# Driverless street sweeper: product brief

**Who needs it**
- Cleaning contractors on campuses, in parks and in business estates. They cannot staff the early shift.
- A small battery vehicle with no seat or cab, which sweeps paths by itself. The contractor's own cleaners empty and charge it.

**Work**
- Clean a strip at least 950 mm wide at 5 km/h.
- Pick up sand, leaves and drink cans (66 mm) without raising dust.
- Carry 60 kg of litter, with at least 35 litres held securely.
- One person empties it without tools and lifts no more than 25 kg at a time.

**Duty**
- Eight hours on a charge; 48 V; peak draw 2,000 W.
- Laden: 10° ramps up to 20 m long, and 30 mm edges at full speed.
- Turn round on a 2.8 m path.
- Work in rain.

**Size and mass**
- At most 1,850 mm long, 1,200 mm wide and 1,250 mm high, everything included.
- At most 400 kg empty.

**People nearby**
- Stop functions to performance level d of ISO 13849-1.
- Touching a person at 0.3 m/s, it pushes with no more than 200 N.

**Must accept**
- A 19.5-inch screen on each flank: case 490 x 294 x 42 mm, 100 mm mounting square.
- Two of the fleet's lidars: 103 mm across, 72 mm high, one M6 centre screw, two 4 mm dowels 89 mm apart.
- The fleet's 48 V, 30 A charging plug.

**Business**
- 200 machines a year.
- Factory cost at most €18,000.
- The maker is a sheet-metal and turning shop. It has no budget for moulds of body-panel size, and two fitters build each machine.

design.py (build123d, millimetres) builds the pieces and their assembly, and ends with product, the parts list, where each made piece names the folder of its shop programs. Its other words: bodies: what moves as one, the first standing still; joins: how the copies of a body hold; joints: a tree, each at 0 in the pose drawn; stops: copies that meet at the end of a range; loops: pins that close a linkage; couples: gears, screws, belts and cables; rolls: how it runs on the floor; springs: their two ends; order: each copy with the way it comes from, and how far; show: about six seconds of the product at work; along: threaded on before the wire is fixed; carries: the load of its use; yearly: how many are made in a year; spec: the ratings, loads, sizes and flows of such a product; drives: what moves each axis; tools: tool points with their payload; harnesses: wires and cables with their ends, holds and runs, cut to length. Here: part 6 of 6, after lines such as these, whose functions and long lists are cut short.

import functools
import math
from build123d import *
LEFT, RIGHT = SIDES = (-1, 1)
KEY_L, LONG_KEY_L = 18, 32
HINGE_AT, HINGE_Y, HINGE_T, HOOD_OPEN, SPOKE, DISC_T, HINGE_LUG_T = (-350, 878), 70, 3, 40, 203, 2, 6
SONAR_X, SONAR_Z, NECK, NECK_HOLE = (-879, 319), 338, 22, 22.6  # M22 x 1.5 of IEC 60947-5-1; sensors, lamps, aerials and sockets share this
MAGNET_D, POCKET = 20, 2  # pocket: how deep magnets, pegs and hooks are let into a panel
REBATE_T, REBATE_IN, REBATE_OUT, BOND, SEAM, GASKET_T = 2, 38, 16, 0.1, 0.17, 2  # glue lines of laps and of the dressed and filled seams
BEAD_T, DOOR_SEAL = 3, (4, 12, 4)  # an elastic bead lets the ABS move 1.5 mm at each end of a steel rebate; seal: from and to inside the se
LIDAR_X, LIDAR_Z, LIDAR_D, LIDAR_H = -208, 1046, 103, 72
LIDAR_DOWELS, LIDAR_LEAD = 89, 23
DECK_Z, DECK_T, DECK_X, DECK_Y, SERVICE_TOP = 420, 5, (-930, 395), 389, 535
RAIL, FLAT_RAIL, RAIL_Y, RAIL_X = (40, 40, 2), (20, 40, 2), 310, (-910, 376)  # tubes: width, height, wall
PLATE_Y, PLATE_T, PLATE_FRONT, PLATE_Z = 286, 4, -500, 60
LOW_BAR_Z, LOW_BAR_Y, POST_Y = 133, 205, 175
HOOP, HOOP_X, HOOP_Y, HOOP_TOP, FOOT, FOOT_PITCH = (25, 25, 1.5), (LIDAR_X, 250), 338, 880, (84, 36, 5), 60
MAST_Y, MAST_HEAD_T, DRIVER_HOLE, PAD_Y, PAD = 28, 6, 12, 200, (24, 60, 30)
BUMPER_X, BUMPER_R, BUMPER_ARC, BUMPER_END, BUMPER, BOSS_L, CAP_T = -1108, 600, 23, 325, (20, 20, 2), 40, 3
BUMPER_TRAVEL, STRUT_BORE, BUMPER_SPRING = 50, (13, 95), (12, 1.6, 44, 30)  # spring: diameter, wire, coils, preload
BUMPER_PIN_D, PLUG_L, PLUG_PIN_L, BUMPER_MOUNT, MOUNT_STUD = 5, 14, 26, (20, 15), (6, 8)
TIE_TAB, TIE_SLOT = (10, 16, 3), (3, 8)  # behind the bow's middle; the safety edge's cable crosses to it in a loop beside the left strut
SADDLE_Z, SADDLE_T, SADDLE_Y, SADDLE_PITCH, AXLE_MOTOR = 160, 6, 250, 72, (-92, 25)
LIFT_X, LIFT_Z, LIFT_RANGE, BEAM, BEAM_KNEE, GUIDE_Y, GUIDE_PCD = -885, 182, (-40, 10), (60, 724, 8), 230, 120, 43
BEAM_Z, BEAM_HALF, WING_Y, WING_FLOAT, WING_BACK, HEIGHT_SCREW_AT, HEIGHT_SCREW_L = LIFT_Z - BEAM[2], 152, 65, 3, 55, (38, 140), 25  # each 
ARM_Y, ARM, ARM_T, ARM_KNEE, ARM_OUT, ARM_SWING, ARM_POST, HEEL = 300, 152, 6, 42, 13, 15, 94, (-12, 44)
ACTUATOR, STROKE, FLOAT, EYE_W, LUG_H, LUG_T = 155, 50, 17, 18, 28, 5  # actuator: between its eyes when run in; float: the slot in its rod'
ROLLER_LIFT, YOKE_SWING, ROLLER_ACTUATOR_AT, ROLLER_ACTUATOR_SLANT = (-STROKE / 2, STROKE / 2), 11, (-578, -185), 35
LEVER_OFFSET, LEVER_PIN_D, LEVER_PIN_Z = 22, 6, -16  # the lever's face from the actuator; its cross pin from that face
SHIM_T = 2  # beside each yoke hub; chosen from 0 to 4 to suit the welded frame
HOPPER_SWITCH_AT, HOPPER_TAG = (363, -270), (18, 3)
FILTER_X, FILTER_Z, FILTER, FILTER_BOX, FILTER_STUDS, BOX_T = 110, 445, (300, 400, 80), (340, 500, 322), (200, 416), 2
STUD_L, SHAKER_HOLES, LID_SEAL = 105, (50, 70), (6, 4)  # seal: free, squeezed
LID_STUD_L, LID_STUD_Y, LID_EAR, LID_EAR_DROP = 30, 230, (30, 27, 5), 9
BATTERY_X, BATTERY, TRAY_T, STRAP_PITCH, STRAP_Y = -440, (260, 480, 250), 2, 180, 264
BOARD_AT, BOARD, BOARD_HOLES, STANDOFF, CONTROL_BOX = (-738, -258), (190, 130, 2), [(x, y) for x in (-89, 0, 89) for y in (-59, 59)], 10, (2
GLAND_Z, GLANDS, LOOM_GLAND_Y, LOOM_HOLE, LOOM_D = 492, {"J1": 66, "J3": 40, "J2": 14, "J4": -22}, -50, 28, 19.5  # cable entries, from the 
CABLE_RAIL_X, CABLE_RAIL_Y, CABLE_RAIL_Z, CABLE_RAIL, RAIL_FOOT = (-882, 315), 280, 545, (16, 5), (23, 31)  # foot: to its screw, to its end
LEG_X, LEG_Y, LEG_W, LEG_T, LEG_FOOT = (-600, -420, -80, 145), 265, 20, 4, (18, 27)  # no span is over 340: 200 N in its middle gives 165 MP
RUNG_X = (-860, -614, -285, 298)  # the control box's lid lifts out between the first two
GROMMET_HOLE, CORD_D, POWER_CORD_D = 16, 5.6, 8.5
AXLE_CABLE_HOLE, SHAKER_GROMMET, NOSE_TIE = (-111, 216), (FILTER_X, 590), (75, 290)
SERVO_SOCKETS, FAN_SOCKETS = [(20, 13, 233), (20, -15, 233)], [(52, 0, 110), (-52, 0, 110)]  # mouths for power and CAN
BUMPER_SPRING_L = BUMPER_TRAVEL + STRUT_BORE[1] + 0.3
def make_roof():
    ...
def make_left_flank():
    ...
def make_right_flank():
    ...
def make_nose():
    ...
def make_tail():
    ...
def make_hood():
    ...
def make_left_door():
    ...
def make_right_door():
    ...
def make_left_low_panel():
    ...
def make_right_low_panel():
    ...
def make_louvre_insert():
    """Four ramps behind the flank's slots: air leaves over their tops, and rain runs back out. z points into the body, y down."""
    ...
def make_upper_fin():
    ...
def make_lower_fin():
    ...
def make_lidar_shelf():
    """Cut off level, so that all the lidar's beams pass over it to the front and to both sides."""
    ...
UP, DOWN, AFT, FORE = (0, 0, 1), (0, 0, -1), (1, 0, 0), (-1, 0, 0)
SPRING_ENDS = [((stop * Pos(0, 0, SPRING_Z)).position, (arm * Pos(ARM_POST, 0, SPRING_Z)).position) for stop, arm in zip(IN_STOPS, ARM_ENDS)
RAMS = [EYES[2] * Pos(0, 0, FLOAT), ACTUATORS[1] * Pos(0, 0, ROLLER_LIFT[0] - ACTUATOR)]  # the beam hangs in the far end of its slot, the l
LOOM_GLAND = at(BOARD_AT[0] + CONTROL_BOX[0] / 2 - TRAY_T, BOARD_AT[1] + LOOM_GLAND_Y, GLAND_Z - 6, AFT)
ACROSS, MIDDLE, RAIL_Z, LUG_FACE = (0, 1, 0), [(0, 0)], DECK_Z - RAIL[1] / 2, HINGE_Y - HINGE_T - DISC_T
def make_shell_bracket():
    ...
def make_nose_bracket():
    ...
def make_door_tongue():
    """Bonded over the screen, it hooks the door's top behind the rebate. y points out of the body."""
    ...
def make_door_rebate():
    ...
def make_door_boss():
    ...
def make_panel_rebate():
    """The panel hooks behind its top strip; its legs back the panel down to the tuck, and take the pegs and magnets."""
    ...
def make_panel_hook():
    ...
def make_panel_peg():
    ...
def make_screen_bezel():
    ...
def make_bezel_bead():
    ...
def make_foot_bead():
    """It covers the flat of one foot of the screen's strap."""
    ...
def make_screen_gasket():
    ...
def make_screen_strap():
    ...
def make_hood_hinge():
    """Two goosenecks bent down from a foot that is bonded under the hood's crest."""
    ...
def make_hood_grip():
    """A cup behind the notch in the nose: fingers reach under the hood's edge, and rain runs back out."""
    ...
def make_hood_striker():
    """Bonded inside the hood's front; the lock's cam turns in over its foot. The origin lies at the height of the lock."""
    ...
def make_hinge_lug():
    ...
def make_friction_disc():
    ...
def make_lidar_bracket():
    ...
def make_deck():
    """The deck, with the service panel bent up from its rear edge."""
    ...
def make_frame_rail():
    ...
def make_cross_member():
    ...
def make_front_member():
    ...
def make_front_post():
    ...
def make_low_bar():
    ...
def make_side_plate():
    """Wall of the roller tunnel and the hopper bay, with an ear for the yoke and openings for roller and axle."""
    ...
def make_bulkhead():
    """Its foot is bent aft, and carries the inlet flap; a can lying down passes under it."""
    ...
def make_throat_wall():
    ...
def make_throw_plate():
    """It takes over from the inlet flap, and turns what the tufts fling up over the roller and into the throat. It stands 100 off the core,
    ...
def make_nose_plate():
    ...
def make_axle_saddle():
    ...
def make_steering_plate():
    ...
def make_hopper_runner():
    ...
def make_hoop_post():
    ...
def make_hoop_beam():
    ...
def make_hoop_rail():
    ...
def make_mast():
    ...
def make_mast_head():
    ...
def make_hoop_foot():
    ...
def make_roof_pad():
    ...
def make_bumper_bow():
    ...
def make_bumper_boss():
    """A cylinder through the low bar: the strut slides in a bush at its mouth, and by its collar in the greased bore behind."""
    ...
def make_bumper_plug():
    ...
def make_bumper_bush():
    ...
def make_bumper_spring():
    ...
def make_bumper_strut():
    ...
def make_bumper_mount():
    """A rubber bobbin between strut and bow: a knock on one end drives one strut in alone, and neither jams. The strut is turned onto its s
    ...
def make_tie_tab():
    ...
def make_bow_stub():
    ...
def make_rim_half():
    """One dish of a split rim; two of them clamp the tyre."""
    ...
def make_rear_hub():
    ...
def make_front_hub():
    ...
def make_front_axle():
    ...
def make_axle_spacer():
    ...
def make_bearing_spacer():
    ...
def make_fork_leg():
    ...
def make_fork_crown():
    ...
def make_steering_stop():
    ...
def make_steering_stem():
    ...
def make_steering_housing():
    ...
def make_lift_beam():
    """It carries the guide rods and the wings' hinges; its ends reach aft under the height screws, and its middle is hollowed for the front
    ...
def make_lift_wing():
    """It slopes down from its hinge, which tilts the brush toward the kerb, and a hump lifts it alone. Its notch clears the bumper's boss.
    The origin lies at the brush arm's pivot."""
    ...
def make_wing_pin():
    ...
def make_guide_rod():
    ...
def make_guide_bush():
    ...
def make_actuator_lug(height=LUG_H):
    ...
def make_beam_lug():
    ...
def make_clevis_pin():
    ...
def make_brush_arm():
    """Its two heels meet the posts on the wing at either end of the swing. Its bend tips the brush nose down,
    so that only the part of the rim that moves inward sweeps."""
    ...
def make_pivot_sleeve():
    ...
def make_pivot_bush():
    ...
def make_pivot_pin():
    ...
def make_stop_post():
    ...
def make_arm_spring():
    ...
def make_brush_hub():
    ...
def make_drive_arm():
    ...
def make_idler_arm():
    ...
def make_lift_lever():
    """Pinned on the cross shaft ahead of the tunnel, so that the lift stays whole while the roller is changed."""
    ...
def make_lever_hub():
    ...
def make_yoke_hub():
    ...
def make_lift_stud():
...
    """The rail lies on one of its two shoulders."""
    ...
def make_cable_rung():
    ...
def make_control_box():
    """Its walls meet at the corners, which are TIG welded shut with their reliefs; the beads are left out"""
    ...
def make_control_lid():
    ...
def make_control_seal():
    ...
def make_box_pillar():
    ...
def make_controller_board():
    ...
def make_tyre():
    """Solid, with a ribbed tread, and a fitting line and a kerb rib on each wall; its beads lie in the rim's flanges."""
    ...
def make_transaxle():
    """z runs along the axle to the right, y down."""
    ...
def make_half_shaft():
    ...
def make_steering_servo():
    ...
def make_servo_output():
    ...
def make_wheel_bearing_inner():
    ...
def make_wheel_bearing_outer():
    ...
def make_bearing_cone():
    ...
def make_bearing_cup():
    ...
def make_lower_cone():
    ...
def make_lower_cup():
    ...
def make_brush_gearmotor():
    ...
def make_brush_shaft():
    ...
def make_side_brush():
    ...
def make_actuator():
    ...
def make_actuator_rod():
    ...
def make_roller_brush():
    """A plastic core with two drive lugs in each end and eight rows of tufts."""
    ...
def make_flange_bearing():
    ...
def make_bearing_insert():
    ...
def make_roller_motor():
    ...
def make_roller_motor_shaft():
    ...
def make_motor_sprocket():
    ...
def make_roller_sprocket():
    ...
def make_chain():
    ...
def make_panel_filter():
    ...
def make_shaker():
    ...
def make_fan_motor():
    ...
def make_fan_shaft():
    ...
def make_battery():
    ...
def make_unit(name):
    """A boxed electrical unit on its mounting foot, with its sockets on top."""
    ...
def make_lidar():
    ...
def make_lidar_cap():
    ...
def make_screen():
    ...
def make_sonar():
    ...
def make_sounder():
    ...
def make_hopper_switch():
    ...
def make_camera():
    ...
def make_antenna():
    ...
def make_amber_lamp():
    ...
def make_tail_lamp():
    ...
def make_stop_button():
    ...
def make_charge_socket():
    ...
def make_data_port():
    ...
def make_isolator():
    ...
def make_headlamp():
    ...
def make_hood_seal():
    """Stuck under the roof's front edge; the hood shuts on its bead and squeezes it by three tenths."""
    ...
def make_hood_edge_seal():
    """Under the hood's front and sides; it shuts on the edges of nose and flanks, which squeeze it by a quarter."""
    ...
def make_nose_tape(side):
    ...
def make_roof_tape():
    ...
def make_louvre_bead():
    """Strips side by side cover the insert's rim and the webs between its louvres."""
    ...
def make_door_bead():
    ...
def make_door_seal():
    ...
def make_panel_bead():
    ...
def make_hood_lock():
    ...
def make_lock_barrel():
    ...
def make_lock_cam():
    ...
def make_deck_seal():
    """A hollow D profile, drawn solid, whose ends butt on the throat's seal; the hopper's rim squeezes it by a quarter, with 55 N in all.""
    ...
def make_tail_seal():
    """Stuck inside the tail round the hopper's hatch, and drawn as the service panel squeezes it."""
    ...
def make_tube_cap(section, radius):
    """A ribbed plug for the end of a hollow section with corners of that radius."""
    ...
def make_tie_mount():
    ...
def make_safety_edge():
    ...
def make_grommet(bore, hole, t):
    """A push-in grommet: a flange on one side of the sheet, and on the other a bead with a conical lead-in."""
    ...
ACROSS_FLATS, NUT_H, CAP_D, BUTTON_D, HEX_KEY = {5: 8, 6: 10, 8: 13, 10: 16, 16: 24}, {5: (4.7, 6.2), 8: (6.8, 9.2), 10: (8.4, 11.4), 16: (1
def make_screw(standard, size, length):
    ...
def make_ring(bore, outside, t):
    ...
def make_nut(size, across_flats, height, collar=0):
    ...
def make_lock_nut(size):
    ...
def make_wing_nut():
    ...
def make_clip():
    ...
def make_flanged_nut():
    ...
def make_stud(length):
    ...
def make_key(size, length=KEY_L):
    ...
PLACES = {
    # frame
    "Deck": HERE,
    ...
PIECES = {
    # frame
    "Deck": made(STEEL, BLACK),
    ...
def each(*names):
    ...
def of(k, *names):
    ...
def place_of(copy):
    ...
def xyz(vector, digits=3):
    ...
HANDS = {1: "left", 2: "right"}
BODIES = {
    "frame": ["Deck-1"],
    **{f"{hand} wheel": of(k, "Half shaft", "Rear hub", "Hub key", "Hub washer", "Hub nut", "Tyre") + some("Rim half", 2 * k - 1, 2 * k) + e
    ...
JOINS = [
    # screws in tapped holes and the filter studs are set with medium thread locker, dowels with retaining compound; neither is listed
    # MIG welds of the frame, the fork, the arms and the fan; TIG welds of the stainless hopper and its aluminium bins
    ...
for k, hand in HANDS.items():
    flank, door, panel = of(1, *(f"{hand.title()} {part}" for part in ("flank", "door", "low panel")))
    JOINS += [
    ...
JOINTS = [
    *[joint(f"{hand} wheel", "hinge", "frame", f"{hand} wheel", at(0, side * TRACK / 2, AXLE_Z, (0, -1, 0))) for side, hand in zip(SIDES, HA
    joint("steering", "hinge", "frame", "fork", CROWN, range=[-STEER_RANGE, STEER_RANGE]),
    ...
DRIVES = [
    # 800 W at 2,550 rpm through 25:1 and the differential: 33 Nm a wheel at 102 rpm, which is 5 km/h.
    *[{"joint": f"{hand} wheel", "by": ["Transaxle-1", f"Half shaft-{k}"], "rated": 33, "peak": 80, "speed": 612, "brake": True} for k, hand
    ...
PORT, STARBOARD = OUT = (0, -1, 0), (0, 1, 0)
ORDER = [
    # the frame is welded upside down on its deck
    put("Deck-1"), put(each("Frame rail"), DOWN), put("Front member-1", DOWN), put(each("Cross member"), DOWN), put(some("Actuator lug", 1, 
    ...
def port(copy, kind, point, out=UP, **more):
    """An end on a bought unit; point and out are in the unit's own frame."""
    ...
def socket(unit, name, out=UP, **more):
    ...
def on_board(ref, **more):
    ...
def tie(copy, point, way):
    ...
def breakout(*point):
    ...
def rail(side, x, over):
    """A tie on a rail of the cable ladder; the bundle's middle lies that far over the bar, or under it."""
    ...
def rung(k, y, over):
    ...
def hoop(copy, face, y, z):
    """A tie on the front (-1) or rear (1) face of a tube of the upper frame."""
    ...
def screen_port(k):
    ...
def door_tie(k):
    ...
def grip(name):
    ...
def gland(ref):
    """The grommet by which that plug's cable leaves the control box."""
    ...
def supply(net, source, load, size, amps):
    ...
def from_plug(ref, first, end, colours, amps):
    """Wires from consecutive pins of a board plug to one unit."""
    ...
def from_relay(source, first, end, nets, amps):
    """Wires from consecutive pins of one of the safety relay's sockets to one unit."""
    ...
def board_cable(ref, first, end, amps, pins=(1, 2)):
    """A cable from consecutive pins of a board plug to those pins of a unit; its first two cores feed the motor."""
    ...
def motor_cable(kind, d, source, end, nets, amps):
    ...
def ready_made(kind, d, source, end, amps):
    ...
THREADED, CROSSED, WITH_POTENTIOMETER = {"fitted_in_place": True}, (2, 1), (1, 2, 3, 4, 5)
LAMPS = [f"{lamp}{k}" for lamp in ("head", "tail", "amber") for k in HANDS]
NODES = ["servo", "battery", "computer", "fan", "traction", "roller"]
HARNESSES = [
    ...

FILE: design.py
    {"name": "Isolator and charging", "after": "Scroll screw-4",
     "ends": {"fuse": socket("Main fuse", "out", AFT), "contactor": socket("Contactor", "in", AFT), "isolator": port("Isolator-1", "screw", (0, 0, -40), DOWN, pitch=11),
              "pack": socket("Battery", "charge"), "inlet": port("Charge socket-1", "screw", (0, 0, -30), DOWN, pitch=11)},
     "holds": {**{f"t{k}": rail(RIGHT, 135 * k - 320, -9) for k in (1, 2, 3, 4)}, "t5": tie("Cable rung-4", (RUNG_X[3] + 17, 195, CABLE_RAIL_Z - 2), ACROSS)},
     "runs": [["fuse", 130, "t1", 138, "t2", 138, "t3", 138, "t4", 165, [295, 258, 515], "t5", 150, [315, 125, 520], "isolator"], ["t4", 192, [298, 255, 490], "inlet"],
              ["t1", 185, [-290, 325, 515], "contactor"], ["t1", 475, [-255, 305, 560], [-330, 270, 710], [-390, 175, 760], "pack"]],
     "wires": [["FUSED+", "fuse.1", "isolator.1", "16 mm2 red", 42], ["+48V", "isolator.2", "contactor.1", "16 mm2 red", 42], *supply("CHARGE+", "inlet", "pack", 8.4, 30)]},
    {"name": "Power", "after": "Scroll screw-4",
     "ends": {**{f"f_{name}": socket("Fuse block", name) for name in ("24", "12", "steering", "fan", "traction", "roller")},
              **{f"{way}{volts}": socket(f"Converter {volts} V", way) for volts in (24, 12) for way in ("in", "out")},
              "J1": on_board("J1", **THREADED), "J3": on_board("J3", keyed="by the branch's length", **THREADED), "computer": socket("Computer", "power"),
              "servo": port("Steering servo-1", "M12 power", SERVO_SOCKETS[0]), "fan": port("Fan motor-1", "M12 power", FAN_SOCKETS[0], AFT),
              "traction": socket("Traction driver", "power"), "roller": socket("Roller driver", "power"),
              "hall": socket("Roller driver", "hall", **THREADED), "sensors": port("Roller motor-1", "M12 5", (-10, -20, -165), DOWN, **THREADED),
              "brush": port("Brush gearmotor-2", "Superseal 2", (0, -38, 157), PORT, **THREADED)},
     "holds": {"r1": rail(RIGHT, -690, 7), "y": breakout(-625, 272, 558), "r2": rail(RIGHT, -575, 9), "r3": rail(RIGHT, -440, 10), "r4": rail(RIGHT, -345, 11), "r5": rail(RIGHT, -200, 9), "r6": rail(RIGHT, -55, 9),
               "a1": rung(2, 190, 9), "a2": rung(2, 85, 9), "a3": rung(2, -70, 6), "b1": rung(3, 205, 5), "b2": rung(3, -80, 4),
               "g1": grip("right brush"), "g2": grip("roller signal"), "g3": gland("J1"), "g4": gland("J3")},
     "runs": [["r1", 69, "y", 52, "r2", 140, "r3", 98, "r4", 148, "r5", 148, "r6"],
              ["r1", 100, "in24"], ["r1", 210, [-790, 320, 570], "out24"], ["r1", 130, "in12"], ["r1", 220, [-780, 230, 570], "out12"],
              ["r2", 125, "f_24"], ["r2", 105, "f_12"], ["r2", 115, "f_steering"], ["r3", 155, "f_fan"], ["r3", 115, "f_traction"], ["r3", 135, "f_roller"],
              ["y", 87, "a1", 109, "a2", 162, "a3", 145, "g3", 59, "J1"], ["a3", 160, "g4", 59, "J3"], ["a2", 245, [-660, 20, 690], "servo"],
              ["a2", 215, [-680, 100, 540], "g1", 265, [-725, 170, 315], "brush"],
              ["a2", 190, [-602, 10, 510], "g2", 180, [-595, 25, 335], "sensors"],
              ["r4", 110, "b1", 295, "b2", 145, [-265, -145, 585], "computer"], ["b1", 130, "fan"],
              ["r4", 190, [-260, 250, 570], "traction"],
              ["r6", 185, [30, 325, 565], "roller"], ["r6", 230, [50, 320, 580], "hall"]],
     "wires": [*supply("TO_24V", "f_24", "in24", 2.5, 11), *supply("TO_12V", "f_12", "in12", 1, 4), *supply("+24V", "out24", "J1", 3.3, 14), *supply("+12V", "out12", "computer", 2.5, 11),
               *supply("SERVO+", "f_steering", "servo", 1, 4.5), *supply("FAN+", "f_fan", "fan", 1, 5.5),
               *supply("TRACTION+", "f_traction", "traction", 6, 17), *supply("ROLLER+", "f_roller", "roller", 6, 17)],
     "cables": [board_cable("J3", 1, "brush", 3.8, CROSSED), motor_cable("5x0.25 screened drag-chain cable", CORD_D, "hall", "sensors", "R5V R0V RHA RHB RHC", 0.02)]},
    {"name": "Roller motor", "after": "Scroll screw-4",
     "ends": {"driver": socket("Roller driver", "phases", **THREADED), "motor": port("Roller motor-1", "lead", (0, 12, -165), DOWN)},
     "holds": {**{f"t{k}": tie("Cable rail-2", (x, CABLE_RAIL_Y - 13, CABLE_RAIL_Z - 2), AFT) for k, x in enumerate((-140, -230, -370, -470), 1)},
               "t5": tie("Cable rung-2", (RUNG_X[1] + 13, 120, CABLE_RAIL_Z - 2), ACROSS), "g": grip("roller power")},
     "runs": [["driver", 220, [-20, 305, 560], [LEG_X[2], 270, 553], "t1", 92, "t2", 150, [RUNG_X[2], 267, 528], "t3", 105, [LEG_X[1], 265, 551], "t4", 285, [-590, 250, 543], "t5", 235, "g", 290, [-590, -5, 305], "motor"]],
     "cables": [motor_cable("3x2.5 PUR drag-chain cable", POWER_CORD_D, "driver", "motor", "RU RV RW", 17)]},
    {"name": "Axle motor", "after": "Scroll screw-4",
     "ends": {"driver": socket("Traction driver", "phases", **THREADED), "motor": port("Transaxle-1", "lead", (AXLE_MOTOR[0] - 16, -AXLE_MOTOR[1] - 60, 182))},
     "holds": {"g": grip("axle power")},
     "runs": [["driver", 380, [-155, 285, 610], "g", 355, [-125, 345, 270], [-116, 288, 216], "motor"]],
     "cables": [motor_cable("3x2.5 PUR cable", POWER_CORD_D, "driver", "motor", "TU TV TW", 17)]},
    {"name": "Axle encoder and brake", "after": "Scroll screw-4",
     "ends": {"driver": socket("Traction driver", "hall", **THREADED), "motor": port("Transaxle-1", "lead", (AXLE_MOTOR[0], -AXLE_MOTOR[1] - 60, 182))},
     "holds": {"g": grip("axle signal")},
     "runs": [["driver", 360, [-120, 285, 600], "g", 350, [-103, 340, 275], [-104, 288, 216], "motor"]],
     "cables": [motor_cable("7x0.25 screened cable", CORD_D, "driver", "motor", "T5V T0V THA THB THC BRAKE+ BRAKE-", 0.4)]},
    {"name": "Left brush", "after": "Scroll screw-4",
     "ends": {"J2": on_board("J2", keyed="by the branch's length", **THREADED), "motor": port("Brush gearmotor-1", "Superseal 2", (0, 38, 157), STARBOARD)},
     "holds": {"box": gland("J2"), "g": grip("left brush")},
     "runs": [["J2", 59, "box", 105, "g", 265, [-725, -170, 315], "motor"]],
     "cables": [board_cable("J2", 1, "motor", 3.8)]},
    {"name": "Brush lift", "after": "Scroll screw-4",
     "ends": {"J4": on_board("J4", **THREADED), "motor": port("Actuator-1", "M12 5", (38, -20, -31), PORT)},
     "holds": {"box": gland("J4"), "g": grip("brush lift")},
     "runs": [["J4", 62, "box", 145, "g", 84, "motor"]],
     "cables": [board_cable("J4", 1, "motor", 1.5, WITH_POTENTIOMETER)]},
    {"name": "Safety edge", "after": "@bumper",
     "ends": {"relay": socket("Safety relay", "edge", **THREADED), "edge": port("Safety edge-1", "lead", (-5, 90, -BUMPER[1] / 2 - 1), (0.4, -0.7, -0.6))},
     "holds": {**{f"t{k}": tie("Cable rail-1", (x, -CABLE_RAIL_Y - 11.5, CABLE_RAIL_Z - 2), AFT) for k, x in ((1, -640), (2, -755))},
               "g": grip("bumper"), "post": tie("Front post-1", (DECK_X[0] - FLAT_RAIL[0] / 2, 23.5 - POST_Y, 200), UP),
               **{name: tie("Low bar-1", (DECK_X[0] - FLAT_RAIL[0] / 2, y, LOW_BAR_Z - face * (FLAT_RAIL[1] / 2 + 3.5)), ACROSS) for name, y, face in zip(("over", "under"), (-40, 0), SIDES)},
               "bow": tie("Tie tab-1", (BUMPER_X + BUMPER[0] / 2 + TIE_TAB[0] + 3.5, 0, LOW_BAR_Z), ACROSS)},
     "runs": [["relay", 250, [-500, -330, 560], "t1", 118, "t2", 345, [-830, -290, 570], [-895, -220, 560], "g", 245, [-905, -160, 275], "post", 140, "over",
               178, [-925, 25, 160], [-921, 50, 133], [-930, 35, 104], "under", 265, [-1010, -95, 115], "bow", 108, [-1092, 60, 112], "edge"]],
     "cables": [motor_cable("2x0.34 PUR cable", CORD_D, "relay", "edge", "EDGE1 EDGE2", 0.02)]},
    {"name": "Control", "after": "Foot screw-8",

     "ends": {**{ref: on_board(ref, **THREADED) for ref in ("J5", "J6", "J7", "J8", "J9", "J10")}, **{name: socket("Safety relay", name) for name in ("board", "drives", "stops", "interlocks")},
              "traction_stop": socket("Traction driver", "stop"), "roller_stop": socket("Roller driver", "stop"),
              **{f"sonar{k}": port(f"Sonar-{k}", "M8 4", (0, 0, -30), DOWN, after="Panel nut-18" if k in (5, 6) else "@shell", **THREADED) for k in range(1, 9)},
              "sounder": port("Sounder-1", "Superseal 2", (0, 0, -30), DOWN, after="@shell", **THREADED),
              "hopper": port("Hopper switch-1", "M8 4", (0, 0, -30), DOWN), "pilot": port("Charge socket-1", "ferrule", (0, 9, -30), DOWN, pitch=4),
              **{f"{end}{k}": port(f"{lamp}-{k}", "Superseal 2", (0, 0, z), DOWN, after="@shell", **THREADED)
                 for end, lamp, z in (("head", "Headlamp", -22), ("tail", "Tail lamp", -24), ("amber", "Amber lamp", -24)) for k in HANDS},
              **{f"stop{k}": port(f"Stop button-{k}", "ferrule", (0, 0, -45), DOWN, pitch=5, after="@shell") for k in HANDS},
              "servo": port("Steering servo-1", "M8 3", SERVO_SOCKETS[1]), "fan": port("Fan motor-1", "M8 3", FAN_SOCKETS[1], FORE), "battery": socket("Battery", "can"),
              "computer": socket("Computer", "can"), "traction": socket("Traction driver", "can"), "roller": socket("Roller driver", "can"), "coil": socket("Contactor", "coil"),
              "lift": port("Actuator-2", "M12 5", (38, -20, -31), PORT, **THREADED), "shaker": port("Shaker-1", "Superseal 2", (0, -26, 29), PORT, **THREADED)},
     "holds": {"l0": rail(LEFT, -825, -6), "box": {"by": "Loom grommet-1", "at": xyz(LOOM_GLAND.position), "along": AFT}, "l1": rail(LEFT, -680, -6),
               "y": breakout(-534, -CABLE_RAIL_Y - 3, 530), "l2": rail(LEFT, -500, -10), "l3": rail(LEFT, -345, -9), "l4": rail(LEFT, -150, -7), "l5": rail(LEFT, 50, -7), "l6": rail(LEFT, 225, -6),
               "f1": rung(1, -210, -4), "f2": rung(1, -70, -4), "f3": rung(1, 230, -3), "d1": rung(3, -225, -4), "d2": rung(3, 100, -3), "d3": rung(3, 245, -2),
               "e1": rung(4, -215, -5), "e2": rung(4, 10, -4), "e3": rung(4, 235, -4),
               "p1": hoop("Hoop post-3", 1, -HOOP_Y, 620), "p2": hoop("Hoop post-3", 1, -HOOP_Y, 780), "p3": hoop("Hoop post-4", 1, HOOP_Y, 620), "p4": hoop("Hoop post-4", 1, HOOP_Y, 780),
               "p5": hoop("Hoop beam-2", 1, -250, HOOP_TOP - HOOP[1] / 2), "p6": hoop("Hoop beam-2", 1, -100, HOOP_TOP - HOOP[1] / 2),
               "g1": grip("left lamp"), "g2": grip("right lamp"), "g3": grip("roller lift"), "g5": grip("left sonar"), "g6": grip("right sonar"),
               "g4": {"by": "Box grommet-1", "at": [FILTER_X, 1 - FILTER_BOX[1] / 2, SHAKER_GROMMET[1]], "along": ACROSS}},
     "runs": [{"via": ["l0", 148, "l1", 155, "y", 35, "l2", 160, "l3", 205, "l4", 210, "l5", 185, "l6", 115, "e1", 235, "e2", 235, "e3"], "cover": "tape"},
              {"via": ["l0", 89, "f1", 145, "f2", 310, "f3", 215, [-875, 300, 525], [-900, 352, 480], "g2"], "cover": "tape"},
              {"via": ["l0", 190, [-868, -330, 520], "g1"], "cover": "tape"}, {"via": ["l3", 93, "d1", 335, "d2", 150, "d3", 140, "coil"], "cover": "tape"},
              {"via": ["box", 119, "y"], "cover": "tape"}, ["box", 80, "J5"], ["box", 60, "J6"], ["box", 105, "J7"], ["box", 155, "J8"], ["box", 200, "J9"], ["box", 175, "J10"],
              ["l2", 135, "board"], {"via": ["l3", 170, [-400, -305, 560], "drives"], "cover": "tape"}, {"via": ["l4", 235, [-260, -310, 560], "stops"], "cover": "tape"},
              ["d2", 135, "traction_stop"], ["e3", 245, [250, 298, 520], [160, 316, 535], "roller_stop"],
              {"via": ["l4", 200, [-270, -300, 530], "interlocks"], "cover": "tape"}, {"via": ["l6", 180, [320, -300, 520], "hopper"], "cover": "tape"}, {"via": ["e2", 240, [310, 170, 500], "pilot"], "cover": "twisted"},
              {"via": ["p5", 155, "p6"], "cover": "tape"}, *[{"via": ["p6", length, end], "cover": "tape"} for end, length in (("sonar7", 290), ("sounder", 315), ("sonar8", 380))],
              {"via": ["g1", 115, [-890, -335, 365], "sonar1"], "cover": "sleeve"}, {"via": ["g1", 185, [-885, -310, 310], "head1"], "cover": "sleeve"},
              {"via": ["g2", 115, [-890, 335, 365], "sonar3"], "cover": "sleeve"}, {"via": ["g2", 185, [-885, 310, 310], "head2"], "cover": "sleeve"},
              {"via": ["l6", 210, [310, -320, 510], "g5"], "cover": "tape"}, {"via": ["e3", 200, [310, 320, 510], "g6"], "cover": "tape"},
              {"via": ["g5", 110, [322, -338, 360], "sonar2"], "cover": "sleeve"}, {"via": ["g5", 215, [295, -335, 320], "sonar5"], "cover": "sleeve"},
              {"via": ["g6", 110, [322, 338, 360], "sonar4"], "cover": "sleeve"}, {"via": ["g6", 215, [295, 335, 320], "sonar6"], "cover": "sleeve"},
              {"via": ["f2", 275, [-790, -20, 600], [-725, -15, 675], "servo"], "cover": "twisted"}, {"via": ["l2", 320, [-450, -260, 590], [-445, -225, 745], "battery"], "cover": "twisted"},
              {"via": ["d1", 125, [-240, -195, 555], "computer"], "cover": "twisted"}, {"via": ["d1", 170, "fan"], "cover": "twisted"}, {"via": ["d2", 115, "traction"], "cover": "twisted"},
              {"via": ["e3", 270, [250, 305, 528], [140, 330, 540], "roller"], "cover": "twisted"},
              ["box", 160, "g3", 160, "lift"], ["l5", 140, [95, -305, 560], "g4", 215, "shaker"], ["e1", 118, [308, -180, 500], "stop2"],
              {"via": ["l6", 145, [265, -320, 550], "p1", 165, "p2", 145, "p5", 190, [225, -165, 820], "stop1"], "cover": "tape"}, {"via": ["e3", 175, [280, 320, 550], "p3", 165, "p4", 110, "amber2"], "cover": "tape"},
              ["p2", 110, "amber1"], ["p1", 255, [360, -345, 715], "tail1"], ["p3", 255, [360, 345, 715], "tail2"]],
     "wires": [*[wire for k, lamp in enumerate(LAMPS) for wire in from_plug("J7", 2 * k + 1, lamp, "red grey", 0.5 if k < 2 else 0.13)],
               *[wire for k in range(8) for wire in from_plug("J8" if k < 6 else "J10", 4 * (k % 6) + 1, f"sonar{k + 1}", "brown white blue black", 0.02)],
               *from_plug("J10", 9, "sounder", "red grey", 0.05),
               *from_relay("interlocks", 1, "hopper", "HOPPER_A1 HOPPER_A2 HOPPER_B1 HOPPER_B2", 0.02), *from_relay("interlocks", 5, "pilot", "PILOT1 PILOT2", 0.02),
               *[wire for k, node in enumerate(NODES) for wire in from_plug("J9", 3 * k + 1, node, "yellow green black", 0.05)],
               *from_plug("J5", 1, "board", "red black orange white violet grey", 0.9),
               *from_relay("stops", 1, "stop1", "ROOF_A1 ROOF_A2 ROOF_B1 ROOF_B2", 0.02), *from_relay("stops", 5, "stop2", "REAR_A1 REAR_A2 REAR_B1 REAR_B2", 0.02),
               *from_relay("stops", 9, "roller_stop", "ROLLER_STO_A ROLLER_STO_B ROLLER_STO_0V", 0.02),
               *from_relay("drives", 1, "coil", "COIL+ COIL- PRECHARGE+ PRECHARGE- MIRROR1 MIRROR2", 0.17),
               *from_relay("drives", 7, "traction_stop", "STO_A STO_B STO_0V FORWARD BRAKE_24V BRAKE_0V", 0.4)],
     "cables": [board_cable("J6", 1, "lift", 1.5, WITH_POTENTIOMETER), board_cable("J6", 7, "shaker", 1.3)]},
    {"name": "Front data", "after": "@bumper",
     "ends": {"eth": socket("Computer", "nose lidar", **THREADED), "usb": socket("Computer", "camera"),
              "lidar": port("Lidar-2", "lead", (LIDAR_LEAD, 0, 0), DOWN), "camera": port("Camera-1", "USB-C", (0, 0, -30), DOWN)},
     "holds": {"t1": rail(LEFT, -365, 6), "t2": rail(LEFT, -575, 6), "t3": rail(LEFT, -785, 6), "t4": rung(1, -120, 6), "g": grip("nose lidar"), "t5": tie("Nose plate-1", (DECK_X[0] + 3.5, *NOSE_TIE), UP)},
     "runs": [["eth", 190, [-280, -250, 590], "t1", 220, "t2", 220, "t3", 205, "t4", 290, [-835, 20, 540], "g", 170, "t5", 200, [-930, 60, 215], [-955, 15, 205], "lidar"],
              ["usb", 240, [-250, -260, 590], "t1"], ["t4", 165, "camera"]],
     "cables": [ready_made("Cat6 sensor cable", CORD_D, "eth", "lidar", 0.7), ready_made("USB cable", 4, "usb", "camera", 0.4)]},
    # each screen's cable is tied to its door and has a loop of 560, so that the door can be stood on the road before it is unplugged
    {"name": "Roof data", "after": "@bumper",
     "ends": {"eth": socket("Computer", "roof lidar", **THREADED), "lidar": port("Lidar-1", "lead", (LIDAR_LEAD, 0, 0), DOWN), "usb": socket("Computer", "right screen"), "screen": screen_port(2)},
     "holds": {"t1": hoop("Hoop post-1", 1, -HOOP_Y, 670), "t2": hoop("Hoop beam-1", 1, -210, HOOP_TOP - HOOP[1] / 2), "t3": hoop("Hoop beam-1", 1, -100, HOOP_TOP - HOOP[1] / 2),
               "t4": hoop("Hoop beam-1", 1, 180, HOOP_TOP - HOOP[1] / 2), "t5": hoop("Mast-1", 1, -MAST_Y, 945), "t6": hoop("Hoop post-2", -1, HOOP_Y, 690), "door": door_tie(2)},
     "runs": [["eth", 245, "t1", 285, [-191, -315, 815], "t2", 115, "t3", 120, "t5", 110, "lidar"], ["usb", 270, "t1"],
              ["t3", 290, "t4", 280, [-215, 305, 815], "t6", 560, [-300, 365, 635], [-440, 385, 635], [-495, 400, 685], [-440, 410, 732], "door", 175, "screen"]],
     "cables": [ready_made("Cat6 sensor cable", CORD_D, "eth", "lidar", 0.7), ready_made("USB cable", 4.5, "usb", "screen", 1.7)]},
    {"name": "Left screen", "after": "@bumper",
     "ends": {"usb": socket("Computer", "left screen"), "screen": screen_port(1)},
     "holds": {"t1": hoop("Hoop post-1", -1, -HOOP_Y, 630), "door": door_tie(1)},
     "runs": [["usb", 230, [-200, -280, 580], "t1", 560, [-285, -360, 680], [-430, -385, 635], [-490, -400, 685], [-440, -410, 732], "door", 175, "screen"]],
     "cables": [ready_made("USB cable", 4.5, "usb", "screen", 1.7)]},
    {"name": "Rear data", "after": "@bumper",
     "ends": {"eth1": socket("Computer", "navigation"), "eth2": socket("Computer", "router"), "usb": socket("Computer", "service"),
              "navigation": socket("Navigation unit", "data"), "router": socket("Router", "data"), "port": port("Data port-1", "USB-C", (0, 0, -30), DOWN)},
     "holds": {"t1": rail(LEFT, -70, 7), "t2": rail(LEFT, 70, 6), "t3": rail(LEFT, 245, 3), "t4": rung(4, -195, 3)},
     "runs": [["usb", 215, [-160, -240, 585], "t1", 145, "t2", 185, "t3", 115, "t4", 166, [305, -125, 520], "port"], ["eth1", 170, [-150, -255, 580], "t1"], ["eth2", 100, "t1"], ["t1", 110, "navigation"], ["t2", 130, "router"]],
     "cables": [ready_made("Cat6 sensor cable", CORD_D, "eth1", "navigation", 0.4), ready_made("Cat6", CORD_D, "eth2", "router", 0.2), ready_made("USB cable", 4, "usb", "port", 0.5)]},
    {"name": "Aerials", "after": "@bumper",
     "ends": {**{f"rf{k}": socket("Navigation unit", f"{hand} aerial") for k, hand in HANDS.items()}, **{f"dome{k}": port(f"Antenna-{k}", "SMA", (0, 0, -24), DOWN) for k in HANDS}},
     "holds": {"t1": hoop("Hoop post-3", -1, -HOOP_Y, 700), "t2": hoop("Hoop beam-2", -1, -90, HOOP_TOP - HOOP[1] / 2), "t3": hoop("Hoop beam-2", -1, 140, HOOP_TOP - HOOP[1] / 2)},
     "runs": [["rf1", 310, [130, -338, 610], "t1", 220, "dome1"], ["rf2", 315, [130, -320, 620], "t1", 360, [232, -270, 840], "t2", 240, "t3", 190, [190, 235, 830], "dome2"]],
     "cables": [ready_made("coax RG316", 2.6, f"rf{k}", f"dome{k}", 0.05) for k in HANDS]},
]


def placed(name, piece):
    return [place * piece for place in PLACES[name]]


if __name__ == "__main__":
    assembly = Compound(children=[
        *placed("Deck", make_deck()),  # Deck
        *placed("Frame rail", make_frame_rail()),  # Frame rail
        *placed("Cross member", make_cross_member()),  # Cross member
        *placed("Front member", make_front_member()),  # Front member
        *placed("Front post", make_front_post()),  # Front post
        *placed("Low bar", make_low_bar()),  # Low bar
        *placed("Side plate", make_side_plate()),  # Side plate
        *placed("Bulkhead", make_bulkhead()),  # Bulkhead
        *placed("Throat wall", make_throat_wall()),  # Throat wall
        *placed("Throw plate", make_throw_plate()),  # Throw plate
        *placed("Nose plate", make_nose_plate()),  # Nose plate
        *placed("Axle saddle", make_axle_saddle()),  # Axle saddle
        *placed("Steering plate", make_steering_plate()),  # Steering plate
        *placed("Hopper runner", make_hopper_runner()),  # Hopper runner
        *placed("Hopper keeper", make_hopper_keeper()),  # Hopper keeper
        *placed("Bay skid", make_bay_skid()),  # Bay skid
        *placed("Skid screw", make_screw("ISO4762", 6, 20)),  # Skid screw
        *placed("Bay lip", make_bay_lip()),  # Bay lip
        *placed("Centring fork", make_centring_fork()),  # Centring fork
        *placed("Actuator lug", make_actuator_lug()),  # Actuator lug
        *placed("Pivot sleeve", make_pivot_sleeve()),  # Pivot sleeve
        *placed("Stop post", make_stop_post()),  # Stop post
        *placed("Filter box", make_filter_box()),  # Filter box
        *placed("Filter seat", make_filter_seat()),  # Filter seat
        *placed("Fan wall", make_fan_wall()),  # Fan wall
        *placed("Battery tray", make_battery_tray()),  # Battery tray
        *placed("Filter stud", make_stud(STUD_L)),  # Filter stud
        *placed("Lid ear", make_lid_ear()),  # Lid ear
        *placed("Lid stud", make_stud(LID_STUD_L)),  # Lid stud
        *placed("Hoop foot", make_hoop_foot()),  # Hoop foot
        *placed("Hoop post", make_hoop_post()),  # Hoop post
        *placed("Hoop beam", make_hoop_beam()),  # Hoop beam
        *placed("Hoop rail", make_hoop_rail()),  # Hoop rail
        *placed("Mast", make_mast()),  # Mast
        *placed("Mast head", make_mast_head()),  # Mast head
        *placed("Hinge lug", make_hinge_lug()),  # Hinge lug
        *placed("Roof pad", make_roof_pad()),  # Roof pad
        *placed("Foot screw", make_screw("ISO4762", 5, 10)),  # Foot screw
        *placed("Transaxle", make_transaxle()),  # Transaxle
        *placed("Half shaft", make_half_shaft()),  # Half shaft
        *placed("Axle bolt", make_screw("ISO4017", 10, 35)),  # Axle bolt
        *placed("Axle nut", make_lock_nut(10)),  # Axle nut
        *placed("Rear hub", make_rear_hub()),  # Rear hub
        *placed("Hub key", make_key(6, LONG_KEY_L)),  # Hub key
        *placed("Hub washer", make_ring(17, 30, 3)),  # Hub washer
        *placed("Hub nut", make_lock_nut(16)),  # Hub nut
        *placed("Rim half", make_rim_half()),  # Rim half
        *placed("Tyre", make_tyre()),  # Tyre
        *placed("Wheel bolt", make_screw("ISO4017", 8, 16)),  # Wheel bolt
        *placed("Fork crown", make_fork_crown()),  # Fork crown
        *placed("Fork leg", make_fork_leg()),  # Fork leg
        *placed("Steering stop", make_steering_stop()),  # Steering stop
        *placed("Steering stem", make_steering_stem()),  # Steering stem
        *placed("Steering housing", make_steering_housing()),  # Steering housing
        *placed("Bearing cone", make_bearing_cone()),  # Bearing cone
        *placed("Bearing cup", make_bearing_cup()),  # Bearing cup
        *placed("Lower cone", make_lower_cone()),  # Lower cone
        *placed("Lower cup", make_lower_cup()),  # Lower cup
        *placed("Stem seal", make_ring(45, 62, 7)),  # Stem seal
        *placed("Stem nut", make_nut(20, 30, 8)),  # Stem nut
        *placed("Stem key", make_key(6, LONG_KEY_L)),  # Stem key
        *placed("Housing screw", make_screw("ISO4017", 8, 20)),  # Housing screw
        *placed("Steering servo", make_steering_servo()),  # Steering servo
        *placed("Servo output", make_servo_output()),  # Servo output
        *placed("Servo screw", make_screw("ISO4762", 6, 16)),  # Servo screw
        *placed("Front hub", make_front_hub()),  # Front hub
        *placed("Front axle", make_front_axle()),  # Front axle
        *placed("Axle spacer", make_axle_spacer()),  # Axle spacer
        *placed("Bearing spacer", make_bearing_spacer()),  # Bearing spacer
        *placed("Wheel bearing inner", make_wheel_bearing_inner()),  # Wheel bearing inner
        *placed("Wheel bearing outer", make_wheel_bearing_outer()),  # Wheel bearing outer
        *placed("Fork screw", make_screw("ISO4017", 8, 20)),  # Fork screw
        *placed("Lift beam", make_lift_beam()),  # Lift beam
        *placed("Beam lug", make_beam_lug()),  # Beam lug
        *placed("Lift wing", make_lift_wing()),  # Lift wing
        *placed("Wing pin", make_wing_pin()),  # Wing pin
        *placed("Height screw", make_screw("ISO4017", 8, HEIGHT_SCREW_L)),  # Height screw
        *placed("Height nut", make_nut(8, ACROSS_FLATS[8], NUT_H[8][0])),  # Height nut
        *placed("Guide rod", make_guide_rod()),  # Guide rod
        *placed("Guide bush", make_guide_bush()),  # Guide bush
        *placed("Guide screw", make_screw("ISO4762", 5, 12)),  # Guide screw
        *placed("Pivot pin", make_pivot_pin()),  # Pivot pin
        *placed("Pin washer", make_ring(9, 28, 3)),  # Pin washer
        *placed("Pin screw", make_screw("ISO7380", 8, 20)),  # Pin screw
        *placed("Pivot bush", make_pivot_bush()),  # Pivot bush
        *placed("Brush arm", make_brush_arm()),  # Brush arm
        *placed("Arm spring", make_arm_spring()),  # Arm spring
        *placed("Brush gearmotor", make_brush_gearmotor()),  # Brush gearmotor
        *placed("Brush shaft", make_brush_shaft()),  # Brush shaft
        *placed("Gearmotor screw", make_screw("ISO4762", 6, 16)),  # Gearmotor screw
        *placed("Brush hub", make_brush_hub()),  # Brush hub
        *placed("Shaft key", make_key(5)),  # Shaft key
        *placed("Shaft washer", make_ring(6.6, 22, 2)),  # Shaft washer
        *placed("Shaft screw", make_screw("ISO4762", 6, 16)),  # Shaft screw
        *placed("Side brush", make_side_brush()),  # Side brush
        *placed("Brush washer", make_ring(8.4, 16, 1.6)),  # Brush washer
        *placed("Brush bolt", make_screw("ISO4017", 8, 35)),  # Brush bolt
        *placed("Actuator", make_actuator()),  # Actuator
        *placed("Actuator rod", make_actuator_rod()),  # Actuator rod
        *placed("Clevis pin", make_clevis_pin()),  # Clevis pin
        *placed("Pin clip", make_clip()),  # Pin clip
        *placed("Cross shaft", make_cross_shaft()),  # Cross shaft
        *placed("Drive arm", make_drive_arm()),  # Drive arm
        *placed("Idler arm", make_idler_arm()),  # Idler arm
        *placed("Yoke hub", make_yoke_hub()),  # Yoke hub
        *placed("Lift lever", make_lift_lever()),  # Lift lever
        *placed("Lever hub", make_lever_hub()),  # Lever hub
        *placed("Lever pin", make_ring(3.6, LEVER_PIN_D, 36)),  # Lever pin
        *placed("Lift stud", make_lift_stud()),  # Lift stud
        *placed("Guard post", make_guard_post()),  # Guard post
        *placed("Yoke key", make_key(6)),  # Yoke key
        *placed("Yoke shim", make_ring(20.1, 28, SHIM_T)),  # Yoke shim
        *placed("Yoke washer", make_ring(9, 28, 3)),  # Yoke washer
        *placed("Yoke screw", make_screw("ISO4017", 8, 20)),  # Yoke screw
        *placed("Roller shaft", make_roller_shaft()),  # Roller shaft
        *placed("Roller hub", make_roller_hub()),  # Roller hub
        *placed("Roller key", make_key(6)),  # Roller key
        *placed("Roller brush", make_roller_brush()),  # Roller brush
        *placed("Flange bearing", make_flange_bearing()),  # Flange bearing
        *placed("Bearing insert", make_bearing_insert()),  # Bearing insert
        *placed("Flange bolt", make_screw("ISO4017", 10, 25)),  # Flange bolt
        *placed("Weld nut", make_nut(10, 17, 8)),  # Weld nut
        *placed("Set screw", make_screw("ISO4026", 6, 6)),  # Set screw
        *placed("Roller motor", make_roller_motor()),  # Roller motor
        *placed("Roller motor shaft", make_roller_motor_shaft()),  # Roller motor shaft
        *placed("Motor washer", make_ring(6.4, 12, 1.6)),  # Motor washer
        *placed("Motor screw", make_screw("ISO4017", 6, 16)),  # Motor screw
        *placed("Motor sprocket", make_motor_sprocket()),  # Motor sprocket
        *placed("Roller sprocket", make_roller_sprocket()),  # Roller sprocket
        *placed("Chain", make_chain()),  # Chain
        *placed("Guard back", make_guard_back()),  # Guard back
        *placed("Chain guard", make_chain_guard()),  # Chain guard
        *placed("Guard washer", make_ring(6.6, 22, 2)),  # Guard washer
        *placed("Guard screw", make_screw("ISO7380", 6, 16)),  # Guard screw
        *placed("Roller cover", make_roller_cover()),  # Roller cover
        *placed("Cover screw", make_screw("ISO4762", 5, 8)),  # Cover screw
        *placed("Cross flap", make_cross_flap()),  # Cross flap
        *placed("Inlet flap", make_inlet_flap()),  # Inlet flap
        *placed("Cross strip", make_cross_strip()),  # Cross strip
        *placed("Side skirt", make_side_skirt()),  # Side skirt
        *placed("Side strip", make_side_strip()),  # Side strip
        *placed("Flap screw", make_screw("ISO7380", 5, 16)),  # Flap screw
        *placed("Inlet screw", make_screw("ISO7380", 5, 8)),  # Inlet screw
        *placed("Skirt screw", make_screw("ISO7380", 5, 16)),  # Skirt screw
        *placed("Flap nut", make_lock_nut(5)),  # Flap nut
        *placed("Skirt nut", make_lock_nut(5)),  # Skirt nut
        *placed("Hopper floor", make_hopper_floor()),  # Hopper floor
        *placed("Hopper side", make_hopper_side()),  # Hopper side
        *placed("Hopper rim", make_hopper_rim()),  # Hopper rim
        *placed("Hopper tag", make_ring(0, *HOPPER_TAG)),  # Hopper tag
        *placed("Bin floor", make_bin_floor()),  # Bin floor
        *placed("Bin side", make_bin_side()),  # Bin side
        *placed("Bin handle", make_bin_handle()),  # Bin handle
        *placed("Hopper rail", make_hopper_rail()),  # Hopper rail
        *placed("Hopper handle", make_hopper_handle()),  # Hopper handle
        *placed("Handle cap", make_handle_cap()),  # Handle cap
        *placed("Castor stub", make_castor_stub()),  # Castor stub
        *placed("Hopper wheel", make_hopper_wheel()),  # Hopper wheel
        *placed("Guide roller", make_guide_roller()),  # Guide roller
        *placed("Deck seal", make_deck_seal()),  # Deck seal
        *placed("Throat seal", make_throat_seal()),  # Throat seal
        *placed("Hopper latch", make_hopper_latch()),  # Hopper latch
        *placed("Wave washer", make_ring(8.4, 16, 0.5)),  # Wave washer
        *placed("Latch screw", make_screw("ISO7380", 8, 25)),  # Latch screw
        *placed("Latch nut", make_lock_nut(8)),  # Latch nut
        *placed("Panel filter", make_panel_filter()),  # Panel filter
        *placed("Filter clamp", make_filter_clamp()),  # Filter clamp
        *placed("Clamp washer", make_ring(6.4, 12, 0.5)),  # Clamp washer
        *placed("Wing nut", make_wing_nut()),  # Wing nut
        *placed("Shaker", make_shaker()),  # Shaker
        *placed("Shaker screw", make_screw("ISO4762", 5, 10)),  # Shaker screw
        *placed("Filter lid", make_filter_lid()),  # Filter lid
        *placed("Lid seal", make_lid_seal()),  # Lid seal
        *placed("Scroll band", make_scroll_band()),  # Scroll band
        *placed("Scroll plate", make_scroll_plate()),  # Scroll plate
        *placed("Exhaust duct", make_exhaust_duct()),  # Exhaust duct
        *placed("Elbow plate", make_elbow_plate()),  # Elbow plate
        *placed("Exhaust pipe", make_exhaust_pipe()),  # Exhaust pipe
        *placed("Scroll screw", make_screw("ISO4762", 5, 80)),  # Scroll screw
        *placed("Fan motor", make_fan_motor()),  # Fan motor
        *placed("Fan shaft", make_fan_shaft()),  # Fan shaft
        *placed("Fan screw", make_screw("ISO4762", 5, 10)),  # Fan screw
        *placed("Impeller hub", make_impeller_hub()),  # Impeller hub
        *placed("Impeller disc", make_impeller_disc()),  # Impeller disc
        *placed("Impeller ring", make_impeller_ring()),  # Impeller ring
        *placed("Impeller blade", make_impeller_blade()),  # Impeller blade
        *placed("Battery", make_battery()),  # Battery
        *placed("Battery strap", make_battery_strap()),  # Battery strap
        *placed("Strap pad", make_strap_pad()),  # Strap pad
        *placed("Strap screw", make_screw("ISO4762", 5, 8)),  # Strap screw
        *placed("Computer", make_unit("Computer")),  # Computer
        *placed("Navigation unit", make_unit("Navigation unit")),  # Navigation unit
        *placed("Router", make_unit("Router")),  # Router
        *placed("Converter 24 V", make_unit("Converter 24 V")),  # Converter 24 V
        *placed("Converter 12 V", make_unit("Converter 12 V")),  # Converter 12 V
        *placed("Fuse block", make_unit("Fuse block")),  # Fuse block
        *placed("Contactor", make_unit("Contactor")),  # Contactor
        *placed("Main fuse", make_unit("Main fuse")),  # Main fuse
        *placed("Traction driver", make_unit("Traction driver")),  # Traction driver
        *placed("Roller driver", make_unit("Roller driver")),  # Roller driver
        *placed("Safety relay", make_unit("Safety relay")),  # Safety relay
        *placed("Unit screw", make_screw("ISO4762", 5, 10)),  # Unit screw
        *placed("Control box", make_control_box()),  # Control box
        *placed("Box pillar", make_box_pillar()),  # Box pillar
        *placed("Control lid", make_control_lid()),  # Control lid
        *placed("Control seal", make_control_seal()),  # Control seal
        *placed("Box screw", make_screw("ISO7380", 5, 8)),  # Box screw
        *placed("Standoff", make_ring(3, 4.2, STANDOFF)),  # Standoff
        *placed("Controller board", make_controller_board()),  # Controller board
        *placed("Board screw", make_screw("ISO4762", 3, 6)),  # Board screw
        *placed("Cable rail", make_cable_rail()),  # Cable rail
        *placed("Cable rung", make_cable_rung()),  # Cable rung
        *placed("Rail screw", make_screw("ISO4762", 5, 10)),  # Rail screw
        *placed("Ladder leg", make_ladder_leg()),  # Ladder leg
        *placed("Side apron", make_side_apron()),  # Side apron
        *placed("Nose apron", make_nose_apron()),  # Nose apron
        *placed("Tail seal", make_tail_seal()),  # Tail seal
        *placed("Tie mount", make_tie_mount()),  # Tie mount
        *placed("Grommet", make_grommet(CORD_D, GROMMET_HOLE, DECK_T)),  # Grommet
        *placed("Power grommet", make_grommet(POWER_CORD_D, GROMMET_HOLE, DECK_T)),  # Power grommet
        *placed("Axle grommet", make_grommet(28, 34, PLATE_T)),  # Axle grommet
        *placed("Box grommet", make_grommet(CORD_D, GROMMET_HOLE, BOX_T)),  # Box grommet
        *placed("Loom grommet", make_grommet(LOOM_D, LOOM_HOLE, TRAY_T)),  # Loom grommet
        *placed("Lidar", make_lidar()),  # Lidar
        *placed("Lidar cap", make_lidar_cap()),  # Lidar cap
        *placed("Lidar collar", make_ring(LIDAR_D, LIDAR_D + 6, 9)),  # Lidar collar
        *placed("Lidar dowel", make_ring(0, 4, 10)),  # Lidar dowel
        *placed("Lidar screw", make_screw("ISO7380", 6, 12)),  # Lidar screw
        *placed("Lidar bracket", make_lidar_bracket()),  # Lidar bracket
        *placed("Bracket screw", make_screw("ISO7380", 6, 16)),  # Bracket screw
        *placed("Sonar", make_sonar()),  # Sonar
        *placed("Sounder", make_sounder()),  # Sounder
        *placed("Hopper switch", make_hopper_switch()),  # Hopper switch
        *placed("Camera", make_camera()),  # Camera
        *placed("Antenna", make_antenna()),  # Antenna
        *placed("Lamp gasket", make_ring(30, 62, GASKET_T)),  # Lamp gasket
        *placed("Amber lamp", make_amber_lamp()),  # Amber lamp
        *placed("Tail lamp", make_tail_lamp()),  # Tail lamp
        *placed("Stop button", make_stop_button()),  # Stop button
        *placed("Charge socket", make_charge_socket()),  # Charge socket
        *placed("Isolator", make_isolator()),  # Isolator
        *placed("Data port", make_data_port()),  # Data port
        *placed("Panel nut", make_nut(NECK, 27, 6)),  # Panel nut
        *placed("Headlamp", make_headlamp()),  # Headlamp
        *placed("Left flank", make_left_flank()),  # Left flank
        *placed("Right flank", make_right_flank()),  # Right flank
        *placed("Roof", make_roof()),  # Roof
        *placed("Nose", make_nose()),  # Nose
        *placed("Tail", make_tail()),  # Tail
        *placed("Left nose tape", make_nose_tape(LEFT)),  # Left nose tape
        *placed("Right nose tape", make_nose_tape(RIGHT)),  # Right nose tape
        *placed("Roof tape", make_roof_tape()),  # Roof tape
        *placed("Upper fin", make_upper_fin()),  # Upper fin
        *placed("Lower fin", make_lower_fin()),  # Lower fin
        *placed("Lidar shelf", make_lidar_shelf()),  # Lidar shelf
        *placed("Louvre insert", make_louvre_insert()),  # Louvre insert
        *placed("Louvre bead", make_louvre_bead()),  # Louvre bead
        *placed("Door rebate", make_door_rebate()),  # Door rebate
        *placed("Door boss", make_door_boss()),  # Door boss
        *placed("Panel rebate", make_panel_rebate()),  # Panel rebate
        *placed("Door bead", make_door_bead()),  # Door bead
        *placed("Panel bead", make_panel_bead()),  # Panel bead
        *placed("Door seal", make_door_seal()),  # Door seal
        *placed("Shell bracket", make_shell_bracket()),  # Shell bracket
        *placed("Shell screw", make_screw("ISO4762", 6, 16)),  # Shell screw
        *placed("Nose bracket", make_nose_bracket()),  # Nose bracket
        *placed("Nose screw", make_screw("ISO4762", 5, 10)),  # Nose screw
        *placed("Left door", make_left_door()),  # Left door
        *placed("Right door", make_right_door()),  # Right door
        *placed("Left low panel", make_left_low_panel()),  # Left low panel
        *placed("Right low panel", make_right_low_panel()),  # Right low panel
        *placed("Door tongue", make_door_tongue()),  # Door tongue
        *placed("Door washer", make_ring(6.4, 18, 1.6)),  # Door washer
        *placed("Door screw", make_screw("ISO7380", 6, 16)),  # Door screw
        *placed("Mount washer", make_ring(6.6, 22, 2)),  # Mount washer
        *placed("Bracket nut", make_flanged_nut()),  # Bracket nut
        *placed("Door magnet", make_ring(0, MAGNET_D, BEAD_T + POCKET)),  # Door magnet
        *placed("Panel peg", make_panel_peg()),  # Panel peg
        *placed("Panel hook", make_panel_hook()),  # Panel hook
        *placed("Panel magnet", make_ring(0, MAGNET_D, BEAD_T + POCKET)),  # Panel magnet
        *placed("Screen", make_screen()),  # Screen
        *placed("Screen bezel", make_screen_bezel()),  # Screen bezel
        *placed("Bezel bead", make_bezel_bead()),  # Bezel bead
        *placed("Foot bead", make_foot_bead()),  # Foot bead
        *placed("Screen gasket", make_screen_gasket()),  # Screen gasket
        *placed("Screen strap", make_screen_strap()),  # Screen strap
        *placed("Screen screw", make_screw("ISO7380", 4, 8)),  # Screen screw
        *placed("Hood", make_hood()),  # Hood
        *placed("Hood hinge", make_hood_hinge()),  # Hood hinge
        *placed("Hood seal", make_hood_seal()),  # Hood seal
        *placed("Hood edge seal", make_hood_edge_seal()),  # Hood edge seal
        *placed("Hood grip", make_hood_grip()),  # Hood grip
        *placed("Hood striker", make_hood_striker()),  # Hood striker

        *placed("Hood lock", make_hood_lock()),  # Hood lock
        *placed("Lock barrel", make_lock_barrel()),  # Lock barrel
        *placed("Lock cam", make_lock_cam()),  # Lock cam
        *placed("Cam screw", make_screw("ISO7380", 5, 8)),  # Cam screw
        *placed("Friction disc", make_friction_disc()),  # Friction disc
        *placed("Disc spring", make_ring(8.4, 18, 2)),  # Disc spring
        *placed("Hinge screw", make_screw("ISO4017", 8, 25)),  # Hinge screw
        *placed("Hinge nut", make_lock_nut(8)),  # Hinge nut
        *placed("Bumper bow", make_bumper_bow()),  # Bumper bow
        *placed("Bumper strut", make_bumper_strut()),  # Bumper strut
        *placed("Bumper mount", make_bumper_mount()),  # Bumper mount
        *placed("Bow stub", make_bow_stub()),  # Bow stub
        *placed("Tie tab", make_tie_tab()),  # Tie tab
        *placed("Safety edge", make_safety_edge()),  # Safety edge
        *placed("Bumper boss", make_bumper_boss()),  # Bumper boss
        *placed("Bumper bush", make_bumper_bush()),  # Bumper bush
        *placed("Bumper spring", make_bumper_spring()),  # Bumper spring
        *placed("Bumper plug", make_bumper_plug()),  # Bumper plug
        *placed("Plug pin", make_ring(3, BUMPER_PIN_D, PLUG_PIN_L)),  # Plug pin
        *placed("Bow cap", make_tube_cap(BUMPER, 2 * BUMPER[2])),  # Bow cap
        *placed("Bar cap", make_tube_cap(FLAT_RAIL, 1.5 * FLAT_RAIL[2])),  # Bar cap
    ])

product = {
    "name": "Driverless street sweeper",
    "yearly": 200,
    "pieces": {name: piece if "bought" in piece else {"folder": name.lower().replace(" ", "_"), **piece} for name, piece in PIECES.items()},
    "bodies": BODIES,
    "joins": JOINS,
    "joints": JOINTS,
    "drives": DRIVES,
    "stops": [
        *[{"joint": "brush lift", "at": end, "between": of(1, "Actuator rod", "Actuator")} for end in LIFT_RANGE],
        *[{"joint": "brush float", "at": end, "between": ["Clevis pin-3", "Actuator rod-1"]} for end in (0, FLOAT)],
        *[{"joint": "roller lift", "at": end, "between": of(2, "Actuator rod", "Actuator")} for end in ROLLER_LIFT],
        *[{"joint": f"{hand} wing", "at": 0, "between": [f"Height screw-{k}", "Lift beam-1"]} for k, hand in HANDS.items()],
        *[{"joint": "bumper", "at": end, "between": of(1, "Bumper strut", stop)} for end, stop in ((0, "Bumper boss"), (BUMPER_TRAVEL, "Bumper plug"))],
        *[{"joint": f"{hand} arm", "at": end, "between": [f"Brush arm-{k}", f"Stop post-{k + post}"]} for k, hand in HANDS.items() for end, post in ((0, 2), (ARM_SWING, 4))],
        *[{"joint": "hood", "at": end, "between": ["Hood hinge-1", f"Stop post-{post}"]} for end, post in ((0, 9), (HOOD_OPEN, 11))],
    ],
    "loops": [{"between": ["roller ram", "yoke"], "at": xyz(RAMS[1].position), "axis": ACROSS}],
    "couples": [{"follows": "roller", "drive": "roller motor", "between": ["Roller sprocket-1", "Motor sprocket-1"], "belt": "Chain-1"}],
    "springs": [
        *[{"copy": f"Arm spring-{k}", "from": [f"{hand} wing", xyz(SPRING_ENDS[k - 1][0])], "to": [f"{hand} arm", xyz(SPRING_ENDS[k - 1][1])]} for k, hand in HANDS.items()],
        *[{"copy": copy, "from": ["frame", xyz(place_of(copy).position)], "to": ["bumper", xyz((place_of(copy) * Pos(0, 0, BUMPER_SPRING_L)).position)]} for copy in each("Bumper spring")],
    ],
    "rolls": {"along": FORE, "wheels": [["left wheel", "Tyre-1"], ["right wheel", "Tyre-2"], ["front wheel", "Tyre-3"]]},
    "tools": [{"on": "Hopper floor-1", "at": [235, 0, 200], "payload_kg": 60}],
    "carries": [{"on": ["Hopper floor-1"], "newtons": 600}],
    "harnesses": HARNESSES,
    "order": ORDER,
    "show": [
        {"move": {"brush lift": -11, "fan": 1440, "roller motor": 1246, "left brush": -180, "right brush": 180}, "seconds": 1.5},
        {"move": {"roll": 900, "fan": 7200, "roller motor": 6231, "left brush": -1260, "right brush": 1260}, "seconds": 2, "steady": True},
        {"move": {"steering": 45, "fan": 10080, "roller motor": 8723, "left brush": -1800, "right brush": 1800}, "seconds": 1, "steady": True},
        {"move": {"steering": -30, "brush lift": LIFT_RANGE[1], "roller lift": ROLLER_LIFT[1]}, "seconds": 3},
    ],
    "spec": {"size": [1650, None, 1120], "grams": 320000, "volts": 48, "watts": 2000, "run_hours": 8},
}
